We want a clockwork monkey for our gift range: dressed, sitting down, ringing a hand bell in each fist while it bows and turns its head. The buyers are adults who keep it on a shelf and wind it up for guests. It's a premium piece and the finish has to show that, but we'll only sell about 300 a year. It needs a display stand and its own box, and the same monkey has to perch on the stand, sit flat on a table or lie in the box. The key may come off for packing.

Each bell weighs about 15 g complete. Each arm should swing through 30 degrees, about 80 strokes a minute. The body should bow through 12 degrees, about 20 times a minute, and the head should turn through 19. One winding has to last at least a minute. On its stand it must fit under a 320 mm shelf, and the box can't be bigger outside than 280 x 195 x 120 mm. Keep monkey and stand together under 600 g. Indoor use only. No works may show, and nothing inside may catch the clothes or the fingers of whoever holds it to wind it.

We're a small clock and toy workshop. We can pay for a few simple moulds and patterns, but not for sets of hard dies, and every piece is put together and dressed by hand at one bench.

**Design reasoning**

**What the show asks of the spring**

At mid stroke the centre of a 15 g bell is up to 83 mm ahead of the shoulder: 0.015 × 9.81 × 83 = 12 N mm. With fist, wire and sleeve I allow 20 N mm per arm. Bowing carries both arms (40 N mm) and about 100 g of upper body, 80 mm above the hip and leaning 6 degrees (8 N mm). I allow 50 N mm.

**Decisions**

1. **The clockwork goes in the belly.** A motor base would be easier to build and service. But the monkey is 229 mm from seat to cap and the movement plates are 72 mm high. Stacked, they make 301 mm, too long for a 280 mm box. In the belly, the monkey also works without its stand.

2. **One bought mainspring, 8 × 0.3 × 900 mm.**
   - It gains 26 N mm a turn. Over five working turns it falls from 189 to 60 N mm and gives 124 × 2π × 5 = 3.9 J.
   - Bending stress when wound is 189 / (8 × 0.3² / 6) = 1,580 MPa, so it must be hard clock-spring strip.
   - A 0.25 mm strip has 58% of the torque. At the end of the run it would give the second arbor 5.1 N mm, and the bow alone takes 5.2.

3. **The tempo sets the train.**
   - Eighty strokes to twenty bows is 4:1. The bow is driven from the second arbor and the arms from the third, through 40:10 teeth. The main wheel drives the second arbor at 60:10, so five turns give 30 bows, or 90 seconds.
   - Two 80:11 stages drive a fan at about 4,200 rpm, which governs the speed. Its blades are trimmed to set the tempo.
   - The slow wheels are module 0.6, for 189 / 18 = 10.5 N at the main teeth. The fast ones are module 0.3. At 0.6 they would be 48 mm across, wider than the 46 mm plates.

4. **The arms work in opposition.** Raised together, they need 2 × 20 × 3.2 / 12 = 11 N mm at the crankshaft. The wound spring gives 0.88 × 189 / 24 = 6.9, so they would stall. With the cranks 180 degrees apart, the falling bell lifts the other. Each 3.2 mm crank drives a 12 mm lever through a wire rod.

5. **The body bows about the winding axis.**
   - Two 2 mm steel yokes straddle the movement and pivot on brass bushes round the winding arbor.
   - An eccentric of 2.2 mm throw works in a slot of the left yoke, 21 mm from the pivot. It needs 50 × 2.2 / 21 = 5.2 N mm. The second arbor gives 28 wound and 8.7 at the end.
   - The line from the crankshaft's centre to each lever's mid position passes within 0.4 mm of the bow axis, so bowing shifts the arms by about 3 degrees at most.

6. **The head borrows its turn from the bow.** A cam of its own would need another follower through the waist. Instead the neck spindle has a 12 mm crank, whose end runs in a slot of the right plate, slanted by 20 degrees. As the body rocks, the slot pushes the crank sideways.

7. **Each bell has its own clapper.** The right bell hangs mouth down. The left one lies nearly level, so its clapper hangs on an upright pin like a gate and falls from wall to wall as the arm tilts. Both bells are spun from 0.6 mm brass.

8. **A closed trunk under the clothes.**
   - A tinplate drum, 69 mm high, encloses the movement up to the waist and is what the hand grips to wind. At 0.25 mm it weighs 30 g. At 1 mm it would weigh 120 g and could bring monkey and stand over 600 g.
   - Two buckram shells carry the coat clear of the rods above. A 5 mm gap at the waist lets the body bow.

9. **Limbs that can be posed.** The driven arms are stiff 3 mm bright wire. Legs (2.5 mm) and tail (2 mm) are annealed, so the owner can bend them for table, stand or box. The stand has a riser under each hip, both glued to a plate that lies between their walls. A riser under the right hip alone would leave room for the tail, but wouldn't give a steady seat. The tail comes forward through the 36 mm gap between the two, so the monkey lifts straight off.

10. **A hollow head in two halves.** Face and skull are pressed from bakelite powder with 2.2 mm side walls. All the detail of the face opens straight forward, so each half needs only a simple two-part mould.

**Making, at 300 a year**

- Plates, wheel blanks, yokes, levers and cranks are laser-cut, so they need no dies. Round fitting holes are reamed and wheel teeth hobbed. Both plates are reamed in one jig to keep the arbors parallel.
- Arbors, pins and bushes are turned. Pinions are hobbed on their arbors, which are necked below the tooth roots on at least one side of the pinion.
- Hands and feet are sand-cast iron. One hand pattern serves both sides, and each casting is drilled for its own bell.
- Seat and shoulder block are routed beech. The box is pine with comb joints and a sliding lid.
- Bought: mainspring, eyes, screws, nuts, staples, nails, coiled pins, circlips, buttons, trimmings, wadding and the clear risers and plate of the stand.
- There is no wiring. The two rods carry the motion up inside the yokes.

**Assembly**

1. Rivet the pillars in the right plate. Lay it flat, stand the arbors in it and lower the left plate. Its holes are countersunk to find the pivots.
2. Hook, glue and staple the leg and tail wires on the seat. Screw the movement on.
3. Fix the eccentric. Press on both cranks while the far end of the shaft can still be backed by an anvil. Then fit the yokes and circlips.
4. Screw on the drum, pin in the arm wires, then add the shoulder block with its neck spindle and the buckram shells.
5. Pad and dress legs, tail and body. Then fit sleeves, hands and bells.
6. Fit the finished head and the key, and run one full winding.

**Check against the brief**

- Arm swing 30 degrees: met, 2 asin(3.2 / 12) = 30.9. Bowing takes at most about half a degree from a stroke.
- Bow 12 degrees: to be tested. The nominal sizes give 2 asin(2.2 / 21) = 12.0, with no margin for an error in the throw. The arms' weight holds the slot against one side of the eccentric, so its play costs nothing.
- Head 19 degrees: to be tested. With a slant of 18.5 degrees the geometry would give 20, and play in the slot can take 1.5, which would leave 18.5. So the slot slants by 20 degrees: with 6.2 mm of rock each way, 2 asin(6.2 × tan 20° / 12) − 1.5 = 20.2. The spindle can also tilt in its neck bush and lose more, so the turn must be measured before that slant is final.
- 80 strokes and 20 bows a minute: missed at both ends of the run. Spring torque falls to a third over the run, so the tempo will sag. I set it at mid run. Fan drag grows with the square of speed, so the strokes go from about 80 × √(189 / 124) = 99 a minute to 80 × √(60 / 124) = 56. A centrifugal brake in place of the fan must hold them closer, and be tested.
- A bell ringing in each fist: to be tested. Both clappers lie against the wall after they strike, which can mute the bells. If it does, they need a light spring to lift them off.
- One minute a winding: to be tested; 90 seconds at the set tempo.
- Height on the stand: met, 283 mm.
- Box size: met, 250.5 × 173 × 117 mm with label and nail heads.
- Monkey in the box: to be tested. The inside is 239 × 162 × 105 mm. The breeches are about 100 mm across and the coat tails about 110, so only the coat tails must give. In a box 9 mm shallower, the breeches would have to as well.
- Steady on the stand: to be tested. A stand under one hip would end at the monkey's middle, and only the feet would keep it from tipping to the left. On two risers the seat bears out to 38 mm on each side of the middle, so at the shoulders, 136 mm above the stand, it takes 0.45 × 9.81 × 38 / 136 = 1.2 N to tip it sideways. That is still a light push, and the monkey could fall from the shelf, so it must be tried with a push from every side. If it tips too easily, the stand needs a raised edge round the seat and a wider, deeper base, or the two will tip over together.
- Stand, table and box poses: to be tested. Legs and tail are bent for each, and even annealed wire tires after many bends.
- Mass under 600 g: to be weighed. The estimate is 490 g with stand; the iron and brass may bring it to about 560.
- Works hidden: met from the front and sides with the key in, by drum, shells and coat. Not met from below, where one can look up under the hem into the gap at the waist; the gaiter in the next point must close it. With the key off, the arbor's end can be seen through an 8 mm hole; the workshop must say if that may show in the box.
- Nothing catches clothes or fingers: not met yet. The gap at the waist narrows to about 1 mm at each end of the bow and can nip both. A soft cloth gaiter from drum to shells, with slack for the whole bow, must cover it. Its cut has to be worked out, so that the slack isn't nipped itself, and it has to be tried at the end of a run, when the second arbor has only 8.7 − 5.2 = 3.5 N mm left for gaiter, arms and fan together.
- Premium finish: for the workshop to judge on the first dressed monkey.
- Cost: not costed. The two head moulds, three patterns (hand and two feet) and bench hours must be priced before release.

**Trade-offs I accept**

- The right clapper strikes one wall, softly, once a stroke, provided it can be heard.
- The key turns while the toy runs.
- Only their press fit holds the cranks on the shaft.
- Repairing the movement means unpicking the clothes.

The model below has neither the gaiter nor the centrifugal brake yet, and I won't release it without both.

design.py (build123d, millimetres) builds the pieces and their assembly, and ends with product, the parts list, where each made piece names the folder of its shop programs. Its other words: bodies: what moves as one, the first standing still; joins: how the copies of a body hold; joints: a tree, each at 0 in the pose drawn; loops: pins that close a linkage; couples: gears, screws, belts and cables; followers: pushed along until they touch; springs: their two ends; order: each copy with the way it comes from, and how far; show: about six seconds of the product at work; beside: lies by the product; pushed: stays until it is moved on; slings: cloth or cord fast to two bodies; bends: pressed aside as the other moves; yearly: how many are made in a year; spec: the ratings, loads, sizes and flows of such a product; drives: what moves each axis; tools: tool points with their payload. Part 1 of 3:

FILE: design.py
"""Clockwork bell-ringing monkey, seated on its stand, with its box. x is the monkey's left, y its back, z up."""

import bisect
import functools
import itertools
import math

from build123d import *


# ---------------------------------------------------------------- axes
RISER_H = 54
HIP_Z = RISER_H + 39  # winding arbor and bow, both along x at y = 0
SPINE_Y = 5  # shoulders and neck
SHOULDER_Z = RISER_H + 136
HEAD_TURN = -22
KEY_TURN = 14

# ---------------------------------------------------------------- clockwork, in the plates' plane (y, z) about the winding arbor
PLATE_T, PLATE_X = 1.2, 9  # thickness; inner faces
PLATE_FRONT, PLATE_BACK, PLATE_TOP, PLATE_FOOT = -21, 25, 46, -26
PLATE_BEND_R = 1.5
PLATE_WINDOWS = [(1.5, -15, 25, 9), (14, 1.5, 12, 16), (-12.5, -2, 9, 11), (-5, 31.5, 11, 10), (14.5, 23.5, 13, 9)]  # y, z, wide, high
FOOT_X, FOOT_FRONT, FOOT_BACK = 21, -17, 19
FOOT_SCREW_X, FOOT_SCREW_YS = 16.5, (-11, 13)
SCREW_D, SCREW_L, LONG_SCREW_L, SCREW_HOLE, SCREW_PILOT = 2.2, 9.5, 13, 2.7, 1.6
SET_SCREW_D, BOW_SET_SCREW_L = 2, 5
CROSS_PIN_D, CROSS_PIN_L = 1, 8  # coiled spring pin, ISO 8750
END_PLAY, LEAD_IN = 0.3, 0.3
PILLARS = [(-16, -17), (19, -14), (-15, 35), (20, 14)]
PILLAR_D, PILLAR_END_D, PILLAR_STUD, PILLAR_HOLE = 4, 2.5, 4, 2.53
PILLAR_HEAD_D, PILLAR_HEAD_H = 3.8, 0.7
PITCHES = {2: 0.4, 2.5: 0.45, 3: 0.5}  # ISO metric coarse
PILLAR_PITCH = PITCHES[PILLAR_END_D]
MAIN_STAGE = (0.6, 60, 10, 0.4)  # module, wheel, pinion, the pinion's shift
SECOND_STAGE = (0.6, 40, 10, 0.4)
FAST_STAGE = (0.3, 80, 11, 0.3)  # twice; 80 strokes a minute turn the fan at 4200 rpm, where its drag takes the spring's spare torque
BACKLASH, TOPPING = 0.04, 0.1  # the pinions' leaves are topped by so many modules, which leaves them a land of 0.4 module
TRAIN_ANGLES = (120, 18, 50, 147)  # from each arbor to the next
WHEEL_T, FAST_WHEEL_T = 1.5, 1.2
MAIN_WHEEL_X, SECOND_WHEEL_X, THIRD_WHEEL_X, FOURTH_WHEEL_X = -0.25, 4.3, 6.8, -8.2
MAIN_BORE, RATCHET_SQUARE, SECOND_BORE, FAST_BORE, FAST_SHAFT, FAST_SHOULDER = 6, 4.8, 4.8, 3.5, 2.7, 3
COLLET_D, COLLET_BORE, COLLET_TIGHT = 8, 4.5, 0.03
MAIN_PIVOT, SECOND_PIVOT, CRANK_PIVOT, FAST_PIVOT = 4, 3.5, 2.5, 2  # holes
PLAY, TIGHT = 0.06, 0.04
DRUM_D, SQUARE, SQUARE_L, ARBOR_END = 8, 3, 8, -31
SPRING_W, SPRING_T, SPRING_L, SPRING_X, SPRING_PITCH = 8, 0.3, 900, -8.6, 0.69
SPRING_FREE_TURNS, SPRING_TURNS, WORKING_TURNS = 12.7, 15, 5  # coils when free; as drawn, where the toy comes to rest; turns of the key from there until it is solid
GUARD_PIN_R, GUARD_PIN_SPREAD = 17, 30  # one pin on each side of the second pinion
HOOK_L, HOOK_NECK, HOOK_HEAD_D, HOOK_HEAD_H, HOOK_EYE, HOOK_LIFT = 6, 0.45, 3.8, 0.4, 4, 0.6
RATCHET_TEETH, RATCHET_TIP, RATCHET_ROOT = 12, 7.5, 6
CLICK_AT, CLICK_BOSS = (9, 8.2), 2.6
CLICK_WIRE, CLICK_SPRING_R, CLICK_SPRING_ARC, CLICK_SPRING_TIP = 0.6, 10.2, 213, 3.2
FAN_R, FAN_W, FAN_T, FAN_X = 12, 11, 0.3, -5.5

# ---------------------------------------------------------------- linkage
LINK_T, LINK_BORE = 1.5, 2
CRANK_X, CRANK_R, LEVER_R = 10.5, 3.2, 12  # the arms swing 31 degrees
CRANK_SQUARE = 1.8
PIN_D, PIN_L, PIN_HEAD_D, PIN_HEAD_H = 2.5, 1.7, 4.5, 0.8
ROD_WIRE, ROD_EYE_R, ROD_EYE_ARC = 1.6, 2.1, 275
HUB_D, HUB_L, HUB_SEAT = 9, 5.5, 5
ECCENTRIC_D, ECCENTRIC_L, ECCENTRIC_THROW, ECCENTRIC_SCREW_Z = 11, 8.5, 2.2, 2.6  # the body bows 12 degrees
FORK_PLAY, FORK_OVERRUN, FORK_WALL = 0.3, 0.6, 4
YOKE_X, YOKE_T, YOKE_W, YOKE_PLAY, YOKE_FLARE = 16, 2, 8, 0.4, 14
HIP_BUSH_D, HIP_JOURNAL = 8, 6
CLIP_GROOVE_D, CLIP_GROOVE_W, CLIP_T = 5.7, 0.8, 0.7  # DIN 471 for a 6 mm shaft
ARM_BUSH_D, ARM_BUSH_SEAT, ARM_BUSH_FLANGE, ARM_BUSH_END = 6, 5, 10, 27.4
WIRE_D, WIRE_BORE, WIRE_BEND_R = 3, 3.1, 4.5  # bright wire of arms and neck
BLOCK_R, BLOCK_Z, BLOCK_T, BLOCK_SCREW_Y = 24.5, 197, 8, 7
NECK_BUSH_D, NECK_FLANGE_D, NECK_FLANGE_H = 6, 10, 2
HEAD_CRANK, GUIDE_Z, GUIDE_ANGLE = 12, 59, 20  # the head turns 20 degrees, after the slot's play
GUIDE_W, GUIDE_END, GUIDE_SLOT_L, GUIDE_SLOT_W = 24, 8, 19, 3.3
SPINDLE_TOP = 221.5
NECK_COLLAR_D, NECK_COLLAR_T, NECK_HUB_D, NECK_HUB_L, NECK_PIN_Z = 12, 1, 5, 4.5, 2.3
NECK_D, NECK_L, NECK_SOCKET = 16, 25, 14

# ---------------------------------------------------------------- body under the clothes
SEAT_W, SEAT_R, SEAT_T, SEAT_Y = 76, 30, 12, 1  # a board with round ends
BELLY_T, BELLY_SEAM, BELLY_KEY_HOLE, WAIST_Z = 0.25, 0.1, 9, 124
LEG_NOTCH_W, LEG_NOTCH_ANGLE, TAIL_NOTCH_W, NOTCH_H = 9, 37, 4, 16
CHEST_T, CHEST_Z = 1, 129

# ---------------------------------------------------------------- key
KEY_D, KEY_L, KEY_NOSE_D, KEY_RELIEF = 7, 24, 6, 4.4
KEY_GRIP_T, KEY_GRIP_W, KEY_GRIP_L, KEY_SLOT = 1.5, 16, 17, 4
KEY_HOLE = 8

# ---------------------------------------------------------------- limbs
ARM_X, ELBOW, WRIST_Y = 32, (-8, -17.5), -64  # about the shoulder, at mid stroke
PLUSH_T, ARM_FUR_R, ARM_FUR_L, LEG_FUR_R, LEG_FUR_L = 2, 7, 36, 9, 66
KNUCKLE_Y, FINGER_PITCH, WRIST_D, WRIST_OUT = -10.9, 3.1, 6.5, 0.7
LIMB_THREAD = 5  # hands and feet are screwed on their wires
# Legs and tail are annealed iron wire, posed by hand: legs forward and tail up behind to sit on a table, knees drawn up to go in the box
LEG_WIRE, TAIL_WIRE, ROOT_HOOK, ROOT_HOLE_PLAY, ROOT_COUNTERSINK = 2.5, 2, 7, 0.1, 5
LEG_X, LEG_ROOT_Y, LEG_HOOK_Y, LEG_STAPLE_Y = 25.5, -5, 15, -8  # hook and staple about the leg's root
STAPLE_WIRE, STAPLE_L = 1.2, 12
ANKLE_Y, ANKLE_Z, SHIN_SLOPE = -100, 8.5, 56  # y about the leg's root, z from the floor
LEG_TURNS = {"right": 2.5, "left": 4.5}
TAIL_HOOK_Y, TAIL_STAPLE_Y, RUMP_Y, TAIL_LOOP_Y, TAIL_BEND_R, TAIL_SEAM = 5, 24, 38, 52, 9.5, 0.2  # it leaves the rump between the coat tails
TAIL_WAY = [(9, TAIL_LOOP_Y, 42), (8.5, 22, 42), (6.5, -16, 43), (15, -44, 42), (44, -57, 42), (51, -79, 52), (38, -94, 61), (20, -92, 57), (11.5, -86, 51)]  # between the risers and round the left knee
TAIL_GIRTH = [(0, 6.1), (0.53, 6.1), (0.65, 7.5), (0.75, 8.8), (0.88, 9), (0.95, 8), (1, 6.3)]  # share of its length, radius

# ---------------------------------------------------------------- bells: the inside from the crown outward
BELL_T, BELL_HOLE, BELL_WIRE = 0.6, 3.1, 0.9
RIGHT_BELL = [("FEED", 7), ("BEND", 79, 1.5), ("FEED", 10.5), ("BEND", -22, 18), ("BEND", -24, 12)]
LEFT_BELL = [("FEED", 4), ("BEND", 86, 5.2), ("FEED", 9.8), ("BEND", -48, 15)]
GRIPS = {"right": (0, -10.5, 0), "left": (0, -9, 3.5)}  # where each bell's axis passes through the fist
BELL_OUT = {"right": 6.8, "left": 5.7}  # from there to the crown, which lies against the fingers
RIGHT_BELL_TILT, LEFT_BELL_TURN = 31, 26  # about the hand
STUD_D, STUD_L, STUD_PIN_Z, STUD_HEAD_D = 3, 7, -4.8, 8  # the stud in each crown
FIST_PIN_HOLES = {"right": (1.1, 10.5), "left": (CROSS_PIN_D, 9.5)}  # diameter, depth
COTTER_L, COTTER_TAIL = 10, [(5, -4.6, -4.4), (4.6, 0.5, -0.7)]  # the bright wire across the right fist
FORK_FLOOR, FORK_END, FORK_W, HINGE_Z, HINGE_HOLE = 2, 6.8, 5.2, 5, 1.2  # the holes in the cheeks clear an ISO 8750 pin at its free size
CLAPPER_D, CLAPPER_T, CLAPPER_STEM, CLAPPER_HEAD_D, CLAPPER_HEAD_L = 9, 2.5, 1.6, 5, 3
# The left bell lies level, so its clapper swings like a gate on an upright pin, and falls from wall to wall as the arm tilts that pin
CLAPPER_LS = {"right": 20.5, "left": 16}  # from the pin to the disc
CLAPPER_WALLS, CLAPPER_LEANS = {"right": 31, "left": 22.2}, {"right": -15.8, "left": 22.2}  # where each strikes, and where it rests as drawn
CLAPPER_SWINGS = {"right": (5, -15.1), "left": (0, -44.3)}  # from there, at the two ends of an arm's stroke

# ---------------------------------------------------------------- head: x across, z up from its middle
HEAD_Z = 239.5
HEAD_A, HEAD_B, HEAD_FULLNESS, FACE_DEPTH, SKULL_DEPTH, HEAD_WALL = 17.8, 25, 2.45, 19, 16.5, 2.2
EYE_X, EYE_Z, EYE_D = 8.3, 7.3, 5.2
NOSTRIL_X, NOSTRIL_Z, MOUTH_Z, MOUTH_W, TEETH = 2.6, -1.6, -12, 20, 8
MUZZLE = [(0, -11.5, 12, 11, 10)]  # x, z, half width, half height, how far it stands out; each on both sides
FEATURES = [(0, -0.8, 4, 3, 2.2), (0, 5.5, 2.4, 6, 1), (3.2, -1.2, 2.3, 2.3, 2), (3.5, 12.3, 2.8, 2, 1.6), (8, 13.7, 3.6, 1.9, 2.4), (12.6, 11.8, 2.6, 2.6, 2), (8, 7.8, 5.5, 4, -2.2),
            (8.3, 7.3, 3.2, 2.8, 1.7), (8.5, 3.7, 3.5, 1.2, 0.7), (11.5, -1, 4.5, 4, 2.2), (7, -4.5, 1.6, 3, -1.1), (0, -7, 1.4, 2.6, -0.6), (0, -9.6, 9, 1.6, 1.1), (0, -14.6, 8, 1.6, 0.9),
            (0, -21.5, 9, 4.5, 7), (3.3, -7.6, 0.9, 2.2, -0.6), (8.8, 2, 3.5, 0.8, -0.4)]
CAP_TILT, CAP_Z = 28, 247.5

# ---------------------------------------------------------------- clothes
# Rows: middle x, y, z, half width, half depth, fullness, lean. Folds: from (angle, run), to (angle, run), height, width.
CLOTH_T, FUR_T, SEAM_LAP = 1, 3, 6
HEM_Z, TAILS_Z, NECKLINE_Z, NECK_R, VENT_W, ARMHOLE = 116, 57, 205, 26.5, 20, 10
COAT = [(0, 2, 53, 56, 46, 2.3, 0), (0, 2, 70, 53, 45, 2.3, 0), (0, 2, 92, 49.5, 44, 2.3, 0), (0, 1, 108, 47.5, 41, 2.3, 0), (0, 0.5, 118, 45.5, 38, 2.3, 0),
        (0, 1, 130, 42.5, 36, 2.3, 0), (0, 2, 144, 39, 34.5, 2.2, 0), (0, 2.5, 156, 34, 33, 2, 0), (0, 3, 168, 27.5, 31.5, 2.3, 0), (0, 3.5, 182, 27.2, 30.5, 2.4, 0),
        (0, 4.5, 194, 27.2, 28.5, 2.3, 0), (0, 5, 201, 26.5, 26.5, 2, 0), (0, 5, 209, 26.5, 26.5, 2, 0)]
COAT_FOLDS = [((205, 155), (185, 159), -5, 12), ((335, 155), (355, 159), -5, 12), ((225, 139), (262, 133), -1.2, 3.5),
              ((228, 146), (262, 144), 0.8, 4), ((292, 130), (330, 146), 1.2, 5), ((300, 148), (322, 160), -1, 4), ((232, 166), (255, 158), -0.9, 4),
              ((25, 55), (20, 105), 2, 6), ((155, 55), (160, 105), 2, 6), ((62, 55), (68, 110), 2.2, 6), ((118, 55), (112, 110), 2.2, 6)]
HIPS = [(0, 1, 54, 39.4, 31.5, 3, 0), (0, 0.3, 56, 40.7, 33.5, 3, 0), (0, -0.3, 59, 41.8, 35.5, 2.9, 0), (0, -1.5, 68, 43, 39.5, 2.6, 0), (0, -3, 80, 42.5, 42.5, 2.4, 0),
        (0, -1.5, 93, 41.3, 41, 2.2, 0), (0, 0.3, 105, 41.2, 38, 2.2, 0), (0, 0.7, 114, 41, 34, 2.2, 0), (0, 1, 120, 39.4, 31.4, 2.28, 0), (0, 1, 128, 39.4, 31.4, 2.28, 0)]
HIP_FOLDS = [((285, 66), (335, 104), 1.6, 4), ((300, 66), (345, 96), -1.6, 3.5), ((215, 99), (245, 101), -1.4, 4), ((270, 70), (270, 112), -0.6, 2.5)]
TROUSER_LEGS = {
    "right": [(-21, 2, 74, 16, 14, 2.2, 90), (-26.5, -10, 74, 21, 17, 2.3, 90), (-30, -23, 73, 21.5, 17, 2.4, 92), (-31, -36, 71, 21, 16.3, 2.4, 98), (-31.5, -50, 67.5, 19.5, 16, 2.2, 113),
              (-28, -63, 61, 19, 17.5, 2.1, 132), (-25, -75, 51, 16, 15.5, 2, 143)],
    "left": [(21, 2, 73, 16, 13, 2.2, 90), (26, -10, 72, 21, 15, 2.3, 90), (28.5, -23, 71, 20.5, 14.5, 2.3, 92), (28.5, -38, 71, 19, 14, 2.2, 100), (27.5, -52, 71, 18.5, 14.5, 2.2, 118)]}
TROUSER_FOLDS = {
    "right": [((165, -22), (50, -41), 2.6, 4), ((175, -36), (60, -49), -2.2, 3.5), ((160, -55), (70, -56), 1.8, 3.5), ((150, -62), (80, -62), -1.8, 3), ((140, -71), (50, -70), 1, 3)],
    "left": [((20, -30), (110, -36), -1.6, 3.5), ((10, -48), (150, -50), -1.8, 3), ((20, -55), (170, -54), 1.6, 2.5)]}
INSEAM = ((274, -52), (274, -80), -0.5, 2)
KNEE_UP = {"right": 36, "left": 60}  # from the ankle to the end of each trouser leg
KNEE_R, LAP_R, BRAID_W, BRAID_T, LACE_T = 13.5, 4, 4, 0.7, 0.5
SLEEVE = [(33, 10, -3, 2, 3, 2, 90), (33.3, 8.5, -4, 4.2, 8, 2.4, 90), (34.2, 4, -7, 6, 14, 3.2, 90), (34.9, -3, -10.2, 6.7, 17, 3.2, 90), (35, -12, -13, 7.9, 17, 2.5, 90),
          (35.3, -22, -15.5, 9.5, 15.5, 2.1, 90), (34.5, -30, -17.5, 11.3, 15, 2, 90), (34, -36, -19, 12.5, 15, 2, 90), (34, -46, -19, 12.5, 15, 2, 90)]
SLEEVE_FOLDS = [((70, -10), (-30, -24), -1.1, 3), ((100, -20), (10, -28), 0.9, 3), ((-20, -6), (-70, -14), 0.8, 3)]
CUFF_Y, SLEEVE_SEAM_Z, SLEEVE_HOLE, SLEEVE_HOLE_AT = -42, -13, 18, (-2, -6)
CAP = [(0, 0, -3, 19.3, 22, 2.2, 0), (0, 0, 6, 19.3, 22, 2.2, 0), (1.5, -0.5, 10, 20.8, 23, 2.2, 0), (3.5, -2, 15, 21, 22, 2.2, 0), (4.5, -4.5, 19.5, 19, 19, 2.1, 0),
       (4.5, -9, 22.5, 14.5, 13.5, 2, 0), (2.5, -13, 24.5, 10, 8, 2, 0), (0, -15, 27.5, 6.5, 6, 2, 0), (-0.3, -16, 29.5, 2.5, 2.5, 2, 0)]
CAP_FOLDS = [((220, 14), (340, 12), -1.3, 2.5), ((330, 23), (20, 18), -1.2, 2.5), ((60, 14), (130, 17), -1, 3), ((320, 23.5), (355, 23.7), 1.5, 1.8)]
HOOD = [(0, 0, 207.5, 13, 13, 2, 0), (0, 0, 208.5, 17, 17, 2, 0), (0, 0, 211.5, 20.6, 20.6, 2, 0), (0, 0, 216, 22, 22, 2, 0), (0, 0, 222, 22.3, 22, 2, 0), (0, -0.5, 232, 21.5, 20.8, 2.2, 0),
        (0, -0.8, 242, 20.9, 20.3, 2.4, 0), (0, -0.8, 256, 20.7, 20.3, 2.4, 0)]
HOOD_FRONT, THROAT_Z, THROAT_D = -1.8, -44, 6  # the face opening and the notch at the throat, from the middle of the cap's rim
COLLAR_T, COLLAR_Z, COLLAR_TOP, COLLAR_TILT, SEAM_GAP = 2, 202, 214.5, 9, 0.6
SHIRT_TOP, SHIRT_TILT = 215.5, 5
# angle from the front, then radius and height at the middle and at the edge
FRILL = [(0, 32.5, 194, 34.5, 180), (32, 32, 194.5, 33.5, 180), (42, 33, 200, 35.5, 193), (58, 35, 204, 38.5, 198), (90, 35.5, 206, 39.5, 199.5), (130, 34, 207.5, 37.5, 200), (179, 33, 209, 36, 203)]
FRILL_PLEATS = 18
BOW_W, BOW_H, BOW_Z, BOW_OUT, BOW_LEAN = 34, 10, 200, 32.6, 20
BUTTON_D, BUTTON_ZS, BUTTON_ANGLE, CORD_D, LAP_ANGLE = 8, (150, 173), 265, 0.7, 283

# ---------------------------------------------------------------- riser and box
RISER_W, RISER_D, RISER_T, RISER_BEND_R = 38, 56, 2, 2
RISER_X, RISER_Y = 37, 0.5  # a display stand: one riser under each hip, and the tail between them
BOX_AT, BOX_L, BOX_H, BOX_DEPTH = (117, -94), 250, 173, 111.5  # 239 x 162 x 105 inside: the toy lies in it on its side, with its key out
BOARD_T, LID_T = 5.5, 5
FINGER, FINGERS, SOCKET_W = 3, 35, 3.2
GROOVE_W, GROOVE_DEPTH, LID_OUT = SOCKET_W, 2.7, 4
LABEL_W, LABEL_H, LABEL_T, LABEL_Z = 104, 135, 0.5, 17
NAIL_D, NAIL_L, NAIL_HEAD, NAIL_PILOT = 1.2, 15, 2.8, 1
NAIL_YS, NAIL_ZS = (70, 189), (44, 129)


# ================================================================ geometry that follows from the sizes
def polar(radius, angle):
    return Vector(radius * math.cos(math.radians(angle)), radius * math.sin(math.radians(angle)))


def bearing_of(v):
    return math.degrees(math.atan2(v.Y, v.X))


STAGES = (MAIN_STAGE, SECOND_STAGE, FAST_STAGE, FAST_STAGE)
ARBORS = [Vector(0, 0)]  # winding, second, crankshaft, fourth, fan
for (module, wheel, pinion, _), angle in zip(STAGES, TRAIN_ANGLES):
    ARBORS.append(ARBORS[-1] + polar(module * (wheel + pinion) / 2, angle))
SHOULDER_X = PLATE_X - END_PLAY / 2
PLATE_OUT = PLATE_X + PLATE_T
PIVOT_END = PLATE_OUT + 0.4
RATCHET_X = MAIN_WHEEL_X + WHEEL_T + 0.1
COLLET_X = RATCHET_X + WHEEL_T
LEVER_X = CRANK_X + LINK_T + PIN_L
SHOULDER = Vector(SPINE_Y, SHOULDER_Z - HIP_Z)
ROD_L = round(math.sqrt((ARBORS[2] - SHOULDER).length ** 2 - LEVER_R**2), 1)
SEAT_TOP = HIP_Z + PLATE_FOOT
SEAT_Z = SEAT_TOP - SEAT_T
BLOCK_TOP = BLOCK_Z + BLOCK_T
SIDES = {"right": -1, "left": 1}
SHIN = Vector(0, *tuple(polar(1, SHIN_SLOPE))[:2])
ANKLE = Vector(0, ANKLE_Y, ANKLE_Z)


def lever_angle(crank_pin):
    """Where an arm lever points when the lower eye of its rod is at this point."""
    span = crank_pin - SHOULDER
    return bearing_of(span) + math.degrees(math.acos((span.length**2 + LEVER_R**2 - ROD_L**2) / (2 * span.length * LEVER_R)))


LEVER_MID = bearing_of(ARBORS[2] - SHOULDER) + math.degrees(math.atan(ROD_L / LEVER_R))


def on_axis(at, x=0.0, turn=0.0):
    """The place of a clockwork piece: its z along the monkey's x, at a point of the plates' plane."""
    return Plane.YZ.location * Pos(at.X, at.Y + HIP_Z, x) * Rot(0, 0, turn)


def leg_place(side):
    return Pos(SIDES[side] * LEG_X, LEG_ROOT_Y, 0) * Rot(0, 0, LEG_TURNS[side])


def on_shin(side, up):
    return leg_place(side) * Pos(ANKLE + SHIN * up) * Rot(SHIN_SLOPE - 90, 0, 0)


# ================================================================ wire, strip and teeth
def walk(steps, start, heading, toward):
    """The lines and arcs of a wire: FEED length, BEND angle radius (negative: away from toward), TURN angle."""
    at, heading, toward, edges = Vector(start), Vector(heading).normalized(), Vector(toward).normalized(), []
    for word, amount, *radius in steps:
        if word == "FEED":
            edges.append(Edge.make_line(at, at := at + heading * amount))
        elif word == "TURN":
            toward = toward.rotate(Axis((0, 0, 0), heading), amount)
        else:
            centre, axis = at + toward * math.copysign(radius[0], amount), Axis((0, 0, 0), heading.cross(toward))
            edges.append(Edge.make_three_point_arc(at, centre + (at - centre).rotate(axis, amount / 2), at := centre + (at - centre).rotate(axis, amount)))
            heading, toward = heading.rotate(axis, amount), toward.rotate(axis, amount)
    return edges


def through(points, *radii):
    """Steps, start, heading and side of the first bend for a wire through these corners; the last radius holds for all further bends."""
    points = [Vector(p) for p in points]
    ways = [(b - a).normalized() for a, b in zip(points, points[1:])]
    steps, used, normal = [], 0, None
    for a, b, before, after, radius in zip(points, points[1:], ways, ways[1:], itertools.chain(radii, itertools.repeat(radii[-1]))):
        angle, new = before.get_angle(after), before.cross(after).normalized()
        tangent = radius * math.tan(math.radians(angle / 2))
        steps.append(("FEED", (b - a).length - used - tangent))
        if normal is not None and abs(turn := math.degrees(math.atan2(normal.cross(new).dot(before), normal.dot(new)))) > 1e-6:
            steps.append(("TURN", turn))
        steps.append(("BEND", angle, radius))
        used, normal = tangent, new
    steps.append(("FEED", (points[-1] - points[-2]).length - used))
    return steps, points[0], ways[0], ways[0].cross(ways[1]).cross(ways[0]).normalized()


def bent_wire(diameter, course, holes=()):
    with BuildPart() as wire:
        with BuildSketch(Plane(course[1], z_dir=course[2])):
            Circle(diameter / 2)
        sweep(path=Wire(walk(*course)))
        for hole in holes:
            add(punch(*hole), mode=Mode.SUBTRACT)
    return wire.part


def strip(steps, start, heading, thickness):
    """The section of a bent strip: the steps run along its left face, and a positive bend turns left."""
    way, left = polar(1, heading), polar(1, heading + 90)
    outer = [(w, a, r[0] + math.copysign(thickness, a)) if r else (w, a) for w, a, *r in steps]
    one, other = walk(steps, start, way, left), walk(outer, Vector(start) - left * thickness, way, left)
    return Face(Wire([*one, Edge.make_line(one[-1] @ 1, other[-1] @ 1), *other, Edge.make_line(other[0] @ 0, one[0] @ 0)]))


def tip_d(module, teeth, shift):
    """Pinions have their shift outward, and are topped."""
    return module * (teeth + 2 + 2 * shift - 2 * TOPPING * (shift > 0))


def toothed(module, teeth, shift):
    """Involute teeth of 20 degrees; one points along x."""
    pressure = math.radians(20)
    base, tip = module * teeth / 2 * math.cos(pressure), tip_d(module, teeth, shift) / 2
    root, involute = module * (teeth / 2 + shift - 1.25), lambda a: math.tan(a) - a
    half = lambda r: math.degrees((math.pi / 2 + 2 * shift * math.tan(pressure) - BACKLASH / module) / teeth + involute(pressure) - involute(math.acos(min(base / r, 1))))
    low, pitch, edges = max(base, root + 0.45 * module), 360 / teeth, []
    for middle in (k * pitch for k in range(teeth)):
        for way in (-1, 1):
            edges.append(Edge.make_three_point_arc(*(polar(r, middle + way * half(r)) for r in (low, (low + tip) / 2, tip))))
        edges.append(Edge.make_three_point_arc(*(polar(tip, middle + way * half(tip)) for way in (-1, 0, 1))))
        edges.append(Edge.make_three_point_arc(*(polar(r, middle + a) for r, a in ((low, half(low)), (root, pitch / 2), (low, pitch - half(low))))))
    return Face(Wire(edges))


def stepped(steps, bore=0.0, lead=LEAD_IN):
    """The half section of a turned piece from (z, diameter) at the start of each step and (z,) at the end; both ends have a lead-in, and so has a press seat."""
    points = [(r[1] / 2, z) for r, after in zip(steps, steps[1:]) for z in (r[0], after[0])]
    for k in range(1, len(points) - 1, 2):
        if 0 < points[k][0] - points[k + 1][0] < 0.1:
            points[k + 1] = (points[k + 1][0], points[k][1] + 0.3)
    (r0, z0), (r1, z1) = points[0], points[-1]
    return [(bore / 2, z0), (r0 - lead, z0), (r0, z0 + lead), *points[1:-1], (r1, z1 - lead), (r1 - lead, z1), (bore / 2, z1)]


def turned(section):
    with BuildPart() as piece:
        with BuildSketch(Plane.XZ):
            Polygon(*section, align=None)
        revolve(axis=Axis.Z)
    return piece.part


# ================================================================ cloth
def eased(rows, at):
    """The row at a value of its first column, on curves that pass through the given rows and never overshoot them."""
    rates = [[(v - u) / (b[0] - a[0]) for u, v in zip(a, b)] for a, b in zip(rows, rows[1:])]
    slopes = [rates[0], *([2 * p * q / (p + q) if p * q > 0 else 0 for p, q in zip(a, b)] for a, b in zip(rates, rates[1:])), rates[-1]]
    k = max(i for i in range(len(rows) - 1) if i == 0 or rows[i][0] <= at)
    h = rows[k + 1][0] - rows[k][0]
    t = (at - rows[k][0]) / h
    return [(1 + 2 * t) * (1 - t) ** 2 * a + t * (1 - t) ** 2 * h * p + t * t * (3 - 2 * t) * b + t * t * (t - 1) * h * q for a, b, p, q in zip(rows[k], rows[k + 1], slopes[k], slopes[k + 1])][1:]


def oval(a, b, fullness, angle):
    c, s = math.cos(math.radians(angle)), math.sin(math.radians(angle))
    return Vector(a * c, b * s) / (abs(c) ** fullness + abs(s) ** fullness) ** (1 / fullness)


def normals(rings):
    """The outward direction at each point of the rings."""
    return [[(ring[(j + 1) % len(ring)] - ring[j - 1]).cross(rings[min(i + 1, len(rings) - 1)][j] - rings[max(i - 1, 0)][j]).normalized() for j in range(len(ring))] for i, ring in enumerate(rings)]


def fold_height(folds, angle, run, radius):
    total, mm = 0.0, math.radians(radius)
    for (a0, r0), (a1, r1), height, width in folds:
        u, v, du, dv = ((angle - (a0 + a1) / 2 + 180) % 360 - 180 + (a1 - a0) / 2) * mm, run - r0, (a1 - a0) * mm, r1 - r0
        t = min(max((u * du + v * dv) / (du * du + dv * dv), 0), 1)
        total += height * math.exp(-((u - t * du) ** 2 + (v - t * dv) ** 2) / width**2)
    return total


def draped(rows, folds=(), around=48, step=2.5, run=2):
    """Rings of points over the rows, at even steps, with the folds pressed in; run is the column that the folds go by."""
    marks = [0.0]
    for a, b in zip(rows, rows[1:]):
        marks.append(marks[-1] + math.hypot(math.dist(a[:3], b[:3]), max(abs(a[3] - b[3]), abs(a[4] - b[4]))))
    count, angles = round(marks[-1] / step), [40 + 360 * j / around for j in range(around)]
    even = [eased([(m, *r) for m, r in zip(marks, rows)], marks[-1] * i / count) for i in range(count + 1)]
    rings = [[Vector(*r[:3]) + oval(*r[3:6], a).rotate(Axis.X, r[6]) for a in angles] for r in even]
    return [[p + n * (fold_height(folds, a, r[run], (r[3] + r[4]) / 2) if 0 < i < count else 0) for p, n, a in zip(ring, out, angles)] for i, (ring, out, r) in enumerate(zip(rings, normals(rings), even))]


def lining(rings, thickness, shut=(False, False)):
    """The rings of the inside face. A shut end has a flat floor; an open one is trimmed later."""
    inner = [[p - n * thickness for p, n in zip(ring, out)] for ring, out in zip(rings, normals(rings))]
    for end, closed in zip((0, -1), shut):
        ring = rings[end]
        inward = (ring[len(ring) // 3] - ring[0]).cross(ring[2 * len(ring) // 3] - ring[0]).normalized() * (1 if end == 0 else -1)
        inner[end] = [p + inward * (thickness * closed - (p - ring[0]).dot(inward)) for p in inner[end]]
    return inner


def skin(rings, ruled=False):
    return Solid.make_loft([Wire([Edge.make_spline(ring, periodic=True, parameters=list(range(len(ring) + 1)))]) for ring in rings], ruled)


def blended(one, other, radius):
    """Two skins as one, rounded where they meet."""
    both = one + other
    first, second = (face.edges() for face in both.faces() if face.geom_type != GeomType.PLANE)
    return both.fillet(radius, [edge for edge in first if edge in second])


def within(x=(-300, 300), y=(-300, 300), z=(-300, 300)):
    return Solid.make_box(x[1] - x[0], y[1] - y[0], z[1] - z[0], Plane((x[0], y[0], z[0])))


def punch(at, along, diameter, depth):
    return Solid.make_cylinder(diameter / 2, depth, Plane(at, z_dir=along))


def across(at, along, diameter, span):
    """A hole of that length whose middle is at a point: from, along, diameter, depth."""
    return Vector(at) - Vector(along) * span / 2, Vector(along), diameter, span


def countersink(at, along, diameter):
    return Solid.make_cone(diameter / 2, 0, diameter / 2, Plane(at, z_dir=along))


def panel(outside, inside, trim, holes=()):
    """A piece of cloth between two skins, trimmed to a box, with its punched holes."""
    with BuildPart() as cloth:
        add(outside)
        add(trim, mode=Mode.INTERSECT)
        for room in (inside, *(punch(*hole) for hole in holes)):
            add(room, mode=Mode.SUBTRACT)
    return cloth.part


def egg(at, radius, half_length, along):
    """A spheroid about a direction."""
    arc = Edge.make_spline([(half_length * p.X, radius * p.Y) for p in (polar(1, a) for a in range(6, 175, 21))])
    ends = Wire.make_polygon([arc @ 1, ((arc @ 1).X, 0), ((arc @ 0).X, 0), arc @ 0], close=False)
    return Plane(at, x_dir=along, z_dir=Vector(along).cross(Vector(1, 0.3, 0.2))).location * Solid.revolve(Face(Wire([arc, *ends.edges()])), 360, Axis.X)


# ================================================================ movement
PLATE_BEND_Z = PLATE_FOOT + PLATE_T + PLATE_BEND_R
GUIDE_Y = SPINE_Y - HEAD_CRANK
PLATE_HOLES = [*zip(ARBORS, (HIP_JOURNAL, SECOND_PIVOT, CRANK_PIVOT, FAST_PIVOT, FAST_PIVOT)), *((Vector(p), PILLAR_HOLE) for p in PILLARS)]  # all reamed in one jig
GUARD_PINS = [polar(GUARD_PIN_R, TRAIN_ANGLES[0] + way * GUARD_PIN_SPREAD) for way in (-1, 1)]
GUARD_PIN_HOLES = [(at, LINK_BORE) for at in GUARD_PINS]


def plate_outline(side):
    """The flat part of a plate, with its windows; the right one carries the tongue of the head guide."""
    with BuildSketch() as outline:
        Polygon((PLATE_FRONT, PLATE_BEND_Z), (PLATE_BACK, PLATE_BEND_Z), (PLATE_BACK, PLATE_TOP - 16), (PLATE_BACK - 14, PLATE_TOP), (PLATE_FRONT, PLATE_TOP), align=None)
        fillet(outline.vertices().group_by(Axis.Y)[-1] + outline.vertices().group_by(Axis.Y)[1], 2)
        if side == "right":
            with Locations((GUIDE_Y, PLATE_TOP)):
                Rectangle(GUIDE_W, GUIDE_Z - PLATE_BEND_R - PLATE_TOP, align=(Align.CENTER, Align.MIN))
        for y, z, wide, high in PLATE_WINDOWS:
            with Locations((y, z)):
                RectangleRounded(wide, high, 2.5, mode=Mode.SUBTRACT)
    return outline.sketch


def plate(side):
    """z is the monkey's x. The foot folds outward, the head guide inward. The left plate goes on last, so its holes are countersunk to find the pivots."""
    way, outline = SIDES[side], plate_outline(side)
    edge_on = Plane((0, 0, 0), x_dir=(0, 0, 1), z_dir=(-1, 0, 0))
    foot = strip([("BEND", 90, PLATE_BEND_R), ("FEED", FOOT_X - PLATE_OUT - PLATE_BEND_R)], (PLATE_OUT, PLATE_BEND_Z), -90, PLATE_T)
    guide = strip([("BEND", -90, PLATE_BEND_R + PLATE_T), ("FEED", GUIDE_END + PLATE_X - PLATE_BEND_R)], (-PLATE_OUT, GUIDE_Z - PLATE_BEND_R), 90, PLATE_T)
    with BuildPart() as piece:
        extrude(Pos(0, 0, way * PLATE_X) * outline, PLATE_T, dir=(0, 0, way))
        extrude(Pos(FOOT_FRONT, 0, 0) * (edge_on * (foot if way > 0 else foot.mirror(Plane.YZ))), FOOT_BACK - FOOT_FRONT, dir=(1, 0, 0))
        if side == "right":
            extrude(Pos(GUIDE_Y - GUIDE_W / 2, 0, 0) * (edge_on * guide), GUIDE_W, dir=(1, 0, 0))
            with BuildSketch(Plane.XZ.offset(-GUIDE_Z)):
                with Locations((GUIDE_Y, 0)):
                    SlotOverall(GUIDE_SLOT_L, GUIDE_SLOT_W, rotation=GUIDE_ANGLE)
            extrude(amount=-PLATE_T, mode=Mode.SUBTRACT)
        for at, diameter in PLATE_HOLES + GUARD_PIN_HOLES * (side == "right"):
            with Locations((at.X, at.Y, way * PLATE_X)):
                Cylinder(diameter / 2, 2 * PLATE_T, mode=Mode.SUBTRACT)
        for at, diameter in PLATE_HOLES[1:] * (side == "left"):
            add(countersink((at.X, at.Y, PLATE_X), (0, 0, 1), diameter + 2 * LEAD_IN), mode=Mode.SUBTRACT)
        with Locations(*((y, PLATE_FOOT, way * FOOT_SCREW_X) for y in FOOT_SCREW_YS)):
            Cylinder(SCREW_HOLE / 2, 2 * PLATE_T, rotation=(90, 0, 0), mode=Mode.SUBTRACT)
    return piece.part


def make_right_plate():
    return plate("right")


def make_left_plate():
    return plate("left")


PILLAR_STEPS = [(-PLATE_OUT, PILLAR_END_D), (-PLATE_X, PILLAR_D), (PLATE_X, PILLAR_END_D), (PLATE_X + PILLAR_STUD,)]


def make_pillar():
    """Riveted over in the right plate; M2.5 at the left."""
    return turned(stepped([(-PLATE_OUT - PILLAR_HEAD_H, PILLAR_HEAD_D), *PILLAR_STEPS]))


CLIP_X = YOKE_X + YOKE_T + YOKE_PLAY
HIP_BUSH = stepped([(PLATE_X, HIP_JOURNAL - PLAY), (PLATE_OUT, HIP_BUSH_D), (YOKE_X - YOKE_PLAY, HIP_JOURNAL - PLAY), (CLIP_X, CLIP_GROOVE_D), (CLIP_X + CLIP_GROOVE_W, HIP_JOURNAL - PLAY),
                    (CLIP_X + CLIP_GROOVE_W + 1.2,)], MAIN_PIVOT)
ARM_BUSH = stepped([(LEVER_X + LINK_T + 0.2, ARM_BUSH_SEAT - PLAY), (YOKE_X + YOKE_T, ARM_BUSH_FLANGE), (YOKE_X + YOKE_T + 1.5, ARM_BUSH_D), (ARM_BUSH_END,)], WIRE_BORE)
NECK_BUSH = stepped([(-BLOCK_T, NECK_BUSH_D - PLAY), (0, NECK_FLANGE_D), (NECK_FLANGE_H,)], WIRE_BORE)
LEVER_HUB = stepped([(-HUB_L, HUB_D), (0, HUB_SEAT - PLAY), (LINK_T,)], WIRE_BORE)
LINK_PIN = stepped([(-LINK_T, LINK_BORE + TIGHT), (0, PIN_D), (PIN_L, PIN_HEAD_D), (PIN_L + PIN_HEAD_H,)])
WINDING_ARBOR = stepped([(ARBOR_END, MAIN_PIVOT - PLAY), (-SHOULDER_X, DRUM_D), (MAIN_WHEEL_X - 0.05, MAIN_BORE - PLAY), (COLLET_X - 0.1, COLLET_BORE + COLLET_TIGHT),
                         (SHOULDER_X, MAIN_PIVOT - PLAY), (YOKE_X,)])
RATCHET_COLLET = stepped([(COLLET_X, COLLET_D), (SHOULDER_X,)], COLLET_BORE)
HOOK_X = SPRING_X + SPRING_W / 2
SPRING_HOOK = stepped([(-HOOK_L, LINK_BORE + TIGHT / 2), (0, PIN_D), (HOOK_NECK, HOOK_HEAD_D), (HOOK_NECK + HOOK_HEAD_H,)], lead=0.2)
GUARD_PIN = stepped([(-PLATE_OUT, LINK_BORE - PLAY), (-PLATE_X, PIN_D), (SPRING_X + SPRING_W - 0.1,)])


def make_hip_bush():
    """The winding arbor runs in it, and the yoke on it."""
    return turned(HIP_BUSH)


def make_arm_bush():
    return turned(ARM_BUSH)


def make_neck_bush():
    return turned(NECK_BUSH)


def make_ratchet_collet():
    """It keeps the ratchet on its square, and with it the main wheel."""
    return turned(RATCHET_COLLET)


def make_link_pin():
    return turned(LINK_PIN)


def make_spring_hook():
    """Its head overhangs the spring's eye, which can't lift off when the coil is slack."""
    return turned(SPRING_HOOK)


def make_guard_pin():
    """The two keep the opening spring off the second arbor; it swells the other way, toward the pillars."""
    return turned(GUARD_PIN)


def make_winding_arbor():
    with BuildPart() as arbor:
        add(turned(WINDING_ARBOR))
        with BuildSketch(Plane.XY.offset(ARBOR_END)):  # 3 mm square of a clock key
            Circle(MAIN_PIVOT)
            Rectangle(SQUARE, SQUARE, mode=Mode.SUBTRACT)
        extrude(amount=SQUARE_L, mode=Mode.SUBTRACT)
        with BuildSketch(Plane.XY.offset(RATCHET_X)):
            Circle(MAIN_BORE)
            Rectangle(RATCHET_SQUARE, RATCHET_SQUARE, mode=Mode.SUBTRACT)
        extrude(amount=2 * WHEEL_T, mode=Mode.SUBTRACT)
        with Locations((0, 0, HOOK_X)):
            Cylinder(LINK_BORE / 2, 2 * DRUM_D, rotation=(0, 90, 0), mode=Mode.SUBTRACT)
    return arbor.part


def pinion_d(stage):
    return tip_d(stage[0], stage[2], stage[3])


# The stage that drives it, the pinion's ends, and the steps of the blank. The second pinion begins beyond the spring's edge.
SECOND_PINION_X = MAIN_WHEEL_X - 0.1
PINION_ARBORS = {
    "second": (MAIN_STAGE, SECOND_PINION_X, SECOND_WHEEL_X, [(-PIVOT_END, SECOND_PIVOT - PLAY), (-SHOULDER_X, SECOND_BORE - 0.3), (SECOND_PINION_X, pinion_d(MAIN_STAGE)), (SECOND_WHEEL_X, SECOND_BORE + TIGHT),
                                                              (SECOND_WHEEL_X + WHEEL_T + 0.3, SECOND_BORE - 0.1), (SHOULDER_X, SECOND_PIVOT - PLAY), (CRANK_X + ECCENTRIC_L,)]),
    "crank": (SECOND_STAGE, 3.6, THIRD_WHEEL_X, [(-CRANK_X - LINK_T, CRANK_PIVOT - PLAY), (-6, FAST_BORE), (3.6, pinion_d(SECOND_STAGE)), (THIRD_WHEEL_X, FAST_BORE + TIGHT),
                                                  (SHOULDER_X, CRANK_PIVOT - PLAY), (CRANK_X + LINK_T,)]),
    "fourth": (FAST_STAGE, 6.1, 8.4, [(-PIVOT_END, FAST_PIVOT - PLAY), (-SHOULDER_X, FAST_BORE + TIGHT), (FOURTH_WHEEL_X + FAST_WHEEL_T, pinion_d(FAST_STAGE)), (-6, FAST_SHAFT), (6.1, pinion_d(FAST_STAGE)),
                                      (8.4, FAST_SHOULDER), (SHOULDER_X, FAST_PIVOT - PLAY), (PIVOT_END,)]),
    "fan": (FAST_STAGE, -8.5, -6.2, [(-PIVOT_END, FAST_PIVOT - PLAY), (-SHOULDER_X, FAST_SHAFT), (-8.5, pinion_d(FAST_STAGE)), (-6.2, FAST_SHAFT), (7.5, FAST_SHOULDER), (SHOULDER_X, FAST_PIVOT - PLAY), (PIVOT_END,)])}


def pinion_arbor(name):
    (module, _, leaves, shift), start, end, steps = PINION_ARBORS[name]
    teeth = toothed(module, leaves, shift)
    with BuildPart() as arbor:
        add(turned(stepped(steps)))
        with BuildSketch(Plane.XY.offset(start)):
            Circle(module * leaves)
            add(teeth, mode=Mode.SUBTRACT)
        extrude(amount=end - start, mode=Mode.SUBTRACT)
    return arbor.part


def make_second_arbor():
    return pinion_arbor("second")


def make_crankshaft():
    """The squares at its ends set the cranks opposite each other, and their shoulders stop the cranks short of the plates."""
    with BuildPart() as shaft:
        add(pinion_arbor("crank"))
        with BuildSketch(Plane.XY.offset(CRANK_X), Plane.XY.offset(-CRANK_X - LINK_T)):
            Circle(CRANK_PIVOT)
            Rectangle(CRANK_SQUARE, CRANK_SQUARE, mode=Mode.SUBTRACT)
        extrude(amount=LINK_T, mode=Mode.SUBTRACT)
    return shaft.part


def make_fourth_arbor():
    return pinion_arbor("fourth")


def make_fan_arbor():
    return pinion_arbor("fan")


CLICK_ANGLE = bearing_of(Vector(CLICK_AT))
CLICK_SPRING_AT = polar(CLICK_SPRING_R, 90 + CLICK_SPRING_ARC) - polar(2 * CLICK_WIRE + 0.5, CLICK_SPRING_ARC)
CLICK_POST = polar(CLICK_SPRING_R + (CLICK_WIRE + PIN_D) / 2 + 0.02, CLICK_ANGLE + 180)
# stage, thickness, hub, inside of the rim, spokes, their width, holes
WHEELS = {"main": (MAIN_STAGE, WHEEL_T, 8, 14.8, 4, 5.5, [(Vector(0, 0), MAIN_BORE), (Vector(CLICK_AT), LINK_BORE), (CLICK_POST, LINK_BORE)]),
          "second": (SECOND_STAGE, WHEEL_T, 5, 9, 5, 2, [(Vector(0, 0), SECOND_BORE)]),
          "fast": (FAST_STAGE, FAST_WHEEL_T, 3.7, 9.9, 6, 1.5, [(Vector(0, 0), FAST_BORE)])}


def crossings(name):
    """The windows between a wheel's spokes."""
    _, _, hub, rim, spokes, width, _ = WHEELS[name]
    with BuildSketch() as windows:
        Circle(rim)
        Circle(hub, mode=Mode.SUBTRACT)
        with PolarLocations(rim / 2, spokes, CLICK_ANGLE):
            Rectangle(rim + 2, width, mode=Mode.SUBTRACT)
        fillet(windows.vertices().filter_by(lambda v: abs(v.Y) > 1e-6), 0.6)
    return windows.sketch


def wheel(name):
    (module, teeth, _, shift), thickness, *_, holes = WHEELS[name]
    rim, windows = toothed(module, teeth, -shift), crossings(name)
    with BuildPart() as piece:
        with BuildSketch():
            add(rim)
            add(windows, mode=Mode.SUBTRACT)
            for at, diameter in holes:
                with Locations(at):
                    Circle(diameter / 2, mode=Mode.SUBTRACT)
            if name == "main":
                with Locations(CLICK_SPRING_AT):
                    Circle((CLICK_WIRE + 0.1) / 2, mode=Mode.SUBTRACT)
        extrude(amount=thickness)
    return piece.part


def make_main_wheel():
    return wheel("main")


def make_second_wheel():
    return wheel("second")


def make_fast_wheel():
    return wheel("fast")


def make_ratchet():
    """The steep faces lead as the spring unwinds; the key winds clockwise."""
    with BuildPart() as ratchet:
        with BuildSketch():
            Polygon(*(polar(r, 90 + TRAIN_ANGLES[0] - KEY_TURN + 360 * k / RATCHET_TEETH + a) for k in range(RATCHET_TEETH) for r, a in ((RATCHET_ROOT, 0), (RATCHET_TIP, 0), (RATCHET_TIP, 3))), align=None)
            Rectangle(RATCHET_SQUARE - TIGHT, RATCHET_SQUARE - TIGHT, mode=Mode.SUBTRACT)
        extrude(amount=WHEEL_T)
    return ratchet.part


def make_click():
    """Its pivot lies outside the line of the tooth's push, which draws the nose in."""
    with BuildPart() as click:
        with BuildSketch():
            with Locations(-Vector(CLICK_AT)):
                Polygon((0.02, RATCHET_ROOT + 0.04), (4.2, 7.3), (8.6, 6.6), (8.6, 10.4), (1.6, 10.2), (0.02, 8.4), align=None)
            Circle(CLICK_BOSS)
            Circle((PIN_D + 0.1) / 2, mode=Mode.SUBTRACT)
        extrude(amount=WHEEL_T)
    return click.part


CLICK_SPRING = ([("FEED", WHEEL_T), ("BEND", 90, 2 * CLICK_WIRE), ("TURN", -90), ("FEED", 0.5), ("BEND", CLICK_SPRING_ARC, CLICK_SPRING_R), ("FEED", CLICK_SPRING_TIP)],
                CLICK_SPRING_AT, (0, 0, 1), polar(1, CLICK_SPRING_ARC))


def make_click_spring():
    """Its leg stands in the wheel, its bow bears on a post under that post's head, and its tip, drawn 0.3 into the click's back, presses there."""
    return bent_wire(CLICK_WIRE, CLICK_SPRING)


SPRING_RATE = 206000 * SPRING_W * SPRING_T**3 / 12 * 2 * math.pi / SPRING_L / 1000  # 0.026 N m a turn


def spring_torque(wound):
    """N m at so many turns of the key from where it is drawn."""
    return SPRING_RATE * (SPRING_TURNS - SPRING_FREE_TURNS + wound)

def make_mainspring():
    """Drawn 2.3 turns short of free, where friction stops the toy. The eye at its inner end passes over the hook's head and draws in under it."""
    post, first, loop = Vector(PILLARS[1]), DRUM_D / 2 + 0.02, PILLAR_D / 2 + 0.03
    last, lead = first + SPRING_TURNS * SPRING_PITCH + HOOK_LIFT, 55
    leaves = bearing_of(post) + math.degrees(math.acos((last - loop) / post.length))
    coils = [("BEND", -180, first + SPRING_T + (k * SPRING_PITCH + min(k, 2) * HOOK_LIFT) / 2) for k in range(2 * SPRING_TURNS)]
    band = strip([("BEND", -lead, first + SPRING_T), *coils, ("FEED", math.sqrt(post.length**2 - (last - loop) ** 2)), ("BEND", -300, loop + SPRING_T)],
                 polar(first + SPRING_T, leaves + lead), leaves + lead - 90, SPRING_T)
    eye = polar((HOOK_EYE - PIN_D) / 2 - 0.02, KEY_TURN - 90)
    with BuildPart() as spring:
        extrude(band, SPRING_W, dir=(0, 0, 1))
        add(punch((eye.X, eye.Y, SPRING_W / 2), polar(1, KEY_TURN), HOOK_EYE, first + SPRING_T + 0.05), mode=Mode.SUBTRACT)
    return spring.part


FAN_SEAT_R, FAN_BEND_R, FAN_FLAT, FAN_BEND = FAST_SHAFT / 2 + 0.02, 0.4, 0.4, 62
FAN_BLADE = FAN_R - (FAN_SEAT_R + FAN_T + FAN_BEND_R) * math.sin(math.radians(FAN_BEND)) - FAN_FLAT * math.cos(math.radians(FAN_BEND))


def make_fan():
    """Two blades, with a groove between them in which the arbor lies."""
    half = strip([("BEND", FAN_BEND, FAN_SEAT_R), ("FEED", FAN_FLAT), ("BEND", -FAN_BEND, FAN_BEND_R + FAN_T), ("FEED", FAN_BLADE)], (0, -FAN_SEAT_R), 0, FAN_T)
    with BuildPart() as fan:
        extrude(half, FAN_W, dir=(0, 0, 1))
        mirror(about=Plane.YZ)
    return fan.part


# ================================================================ linkage
def link(radius, boss, eye, bore):
    with BuildPart() as piece:
        with BuildSketch():
            Circle(boss)
            with Locations((radius, 0)):
                Circle(eye)
            slope = math.degrees(math.acos((boss - eye) / radius))
            Polygon(polar(boss, -slope), Vector(radius, 0) + polar(eye, -slope), Vector(radius, 0) + polar(eye, slope), polar(boss, slope), align=None)
            add(bore, mode=Mode.SUBTRACT)
            with Locations((radius, 0)):
                Circle(LINK_BORE / 2, mode=Mode.SUBTRACT)
        extrude(amount=LINK_T)
    return piece.part


def make_arm_crank():
    """Pressed on its square, which alone keeps it on the shaft."""
    return link(CRANK_R, 3.4, 2.8, Rectangle(CRANK_SQUARE - TIGHT, CRANK_SQUARE - TIGHT))


def make_arm_lever():
    return link(LEVER_R, HUB_D / 2, 2.8, Circle(HUB_SEAT / 2))


HUB_PIN_HOLE = across((0, 0, -HUB_L / 2), (1, 0, 0), CROSS_PIN_D, HUB_D + 0.4)


def make_lever_hub():
    """A cross pin sets the arm's height, drives it and keeps it in."""
    with BuildPart() as hub:
        add(turned(LEVER_HUB))
        add(punch(*HUB_PIN_HOLE), mode=Mode.SUBTRACT)
    return hub.part


ARM_ROD = ([("BEND", ROD_EYE_ARC, ROD_EYE_R), ("FEED", ROD_L), ("BEND", ROD_EYE_ARC, ROD_EYE_R)], polar(ROD_EYE_R, -90 - ROD_EYE_ARC), polar(1, -ROD_EYE_ARC), polar(1, 90 - ROD_EYE_ARC))


def make_arm_rod():
    return bent_wire(ROD_WIRE, ARM_ROD)


ECCENTRIC = stepped([(0, ECCENTRIC_D), (ECCENTRIC_L,)], lead=0.3)


def make_bow_eccentric():
    with BuildPart() as eccentric:
        add(turned(ECCENTRIC))
        with Locations((-ECCENTRIC_THROW, 0)):
            Hole(SECOND_PIVOT / 2)
        add(punch((-ECCENTRIC_THROW, 0, ECCENTRIC_SCREW_Z), (1, 0, 0), SET_SCREW_D, ECCENTRIC_D), mode=Mode.SUBTRACT)  # M2
    return eccentric.part


YOKE_SCREWS = [(SPINE_Y + way * BLOCK_SCREW_Y, BLOCK_Z + BLOCK_T / 2 - HIP_Z) for way in (-1, 1)]
YOKE_HOLES = [(Vector(0, 0), HIP_JOURNAL), (SHOULDER, ARM_BUSH_SEAT)]


def yoke_arm(forked):
    """From the hip to the shoulder block; the eccentric works in the slot of the left one."""
    top, half, waist = BLOCK_TOP - HIP_Z, BLOCK_SCREW_Y + 4, SHOULDER.Y - YOKE_FLARE
    edge = lambda way: [(way * YOKE_W / 2, 0), (SPINE_Y + way * YOKE_W / 2, waist), (SPINE_Y + way * half, SHOULDER.Y + 3), (SPINE_Y + way * half, top)][::way]
    with BuildPart() as arm:
        with BuildSketch() as outline:
            Polygon(*edge(1), *edge(-1), align=None)
            fillet(outline.vertices().group_by(Axis.Y)[-1], 2)
            Circle(HIP_JOURNAL + 0.5)
            if forked:
                with Locations(ARBORS[1]):
                    SlotCenterToCenter(2 * (ECCENTRIC_THROW + FORK_OVERRUN), ECCENTRIC_D + 2 * FORK_WALL, rotation=TRAIN_ANGLES[0])
                    SlotCenterToCenter(2 * (ECCENTRIC_THROW + FORK_OVERRUN), ECCENTRIC_D + FORK_PLAY, rotation=TRAIN_ANGLES[0], mode=Mode.SUBTRACT)
            for at, diameter in (*YOKE_HOLES, *((at, SCREW_HOLE) for at in YOKE_SCREWS)):
                with Locations(at):
                    Circle(diameter / 2, mode=Mode.SUBTRACT)
        extrude(amount=YOKE_T)
    return arm.part


def make_left_yoke():
    return yoke_arm(True)


def make_right_yoke():
    return yoke_arm(False)


PILOT_DEPTH = LONG_SCREW_L - YOKE_T + 1
BLOCK_PILOTS = [((way * YOKE_X, y, BLOCK_T / 2), (-way, 0, 0)) for way in (-1, 1) for y in (-BLOCK_SCREW_Y, BLOCK_SCREW_Y)]


def make_shoulder_block():
    with BuildPart() as block:
        with BuildSketch():
            Circle(BLOCK_R)
            Rectangle(2 * YOKE_X, 3 * BLOCK_R, mode=Mode.INTERSECT)
        extrude(amount=BLOCK_T)
        Hole(NECK_BUSH_D / 2)
        for at, along in BLOCK_PILOTS:
            add(punch(at, along, SCREW_PILOT, PILOT_DEPTH), mode=Mode.SUBTRACT)
    return block.part


SPINDLE_KNEE = BLOCK_Z - WIRE_BEND_R - 0.3
NECK_SPINDLE = through([(0, 0, SPINDLE_TOP), (0, 0, SPINDLE_KNEE), (0, -HEAD_CRANK, SPINDLE_KNEE), (0, -HEAD_CRANK, HIP_Z + GUIDE_Z - 2.5)], WIRE_BEND_R)
NECK_Z = BLOCK_TOP + NECK_FLANGE_H + 0.05 + NECK_COLLAR_T
NECK_COLLAR = stepped([(-NECK_COLLAR_T, NECK_COLLAR_D), (0, NECK_HUB_D), (NECK_HUB_L,)], WIRE_BORE)
NECK_PLUG = stepped([(0, NECK_D), (NECK_L,)], lead=0.8)
SPINDLE_PIN_HOLE = across((0, 0, NECK_Z + NECK_PIN_Z), (1, 0, 0), CROSS_PIN_D, WIRE_D + 0.4)
COLLAR_PIN_HOLE = across((0, 0, NECK_PIN_Z), (1, 0, 0), CROSS_PIN_D, NECK_HUB_D + 0.4)
PLUG_BORES, PLUG_SLOT_W, PLUG_SLOT_L = [(NECK_HUB_D + 0.2, NECK_HUB_L + 0.3), (WIRE_BORE, NECK_SOCKET)], CROSS_PIN_D + 0.1, NECK_PIN_Z + 1


def make_neck_spindle():
    """Its cranked end runs in the slanted slot of the right plate, so the head turns as the body bows."""
    return bent_wire(WIRE_D, NECK_SPINDLE, [SPINDLE_PIN_HOLE])


def make_neck_collar():
    """Pinned to the spindle, which hangs by it on the bush. The head stops on its flange, and the flange keeps glue out of the bearing."""
    with BuildPart() as collar:
        add(turned(NECK_COLLAR))
        add(punch(*COLLAR_PIN_HOLE), mode=Mode.SUBTRACT)
    return collar.part


def make_neck_plug():
    """Its slot takes the ends of the collar's pin, which set and turn the head."""
    with BuildPart() as plug:
        add(turned(NECK_PLUG))
        for diameter, depth in PLUG_BORES:
            add(turned([(0, 0), (diameter / 2, 0), (diameter / 2, depth), (0, depth + 0.3 * diameter)]), mode=Mode.SUBTRACT)
        Box(2 * NECK_D, PLUG_SLOT_W, 2 * PLUG_SLOT_L, mode=Mode.SUBTRACT)
    return plug.part


# ================================================================ seat and belly
SEAT_FLAT, BELLY_H = SEAT_W / 2 - SEAT_R, WAIST_Z - SEAT_Z


def on_rim(run, z, radius=SEAT_R):
    """A place on the seat's edge, with z outward: run counts along the edge from the middle of the front, toward the left hip."""
    way, arc = math.copysign(1, run), min(max(abs(run) - SEAT_FLAT, 0), math.pi * SEAT_R)
    out = polar(1, way * math.degrees(arc / SEAT_R) - 90)
    along = min(abs(run) - arc, 2 * SEAT_FLAT - abs(run) + arc)
    return Plane(Vector(way * along, 0, z) + out * radius, x_dir=out.rotate(Axis.Z, 90), z_dir=out)


RIM_QUARTER = SEAT_FLAT + math.pi * SEAT_R / 2
BELLY_SCREWS = (0, -RIM_QUARTER, RIM_QUARTER)
BELLY_HOLES = [*((run, SEAT_T / 2, SCREW_HOLE) for run in BELLY_SCREWS), (SEAT_Y - RIM_QUARTER, HIP_Z - SEAT_Z, BELLY_KEY_HOLE)]  # run, height, diameter
BELLY_NOTCHES = [(way * run, wide) for run, wide in ((SEAT_FLAT + SEAT_R * math.radians(LEG_NOTCH_ANGLE), LEG_NOTCH_W), (2 * RIM_QUARTER - TAIL_NOTCH_W / 4, TAIL_NOTCH_W / 2)) for way in (-1, 1)]
SEAT_PILOTS = [  # from, along, diameter, depth
    *(((way * FOOT_SCREW_X, y - SEAT_Y, SEAT_T), (0, 0, -1), SCREW_PILOT, SEAT_T + 1) for way in (-1, 1) for y in FOOT_SCREW_YS),
    *(((spot := on_rim(run, SEAT_T / 2)).origin, -spot.z_dir, SCREW_PILOT, SCREW_L + 1) for run in BELLY_SCREWS)]
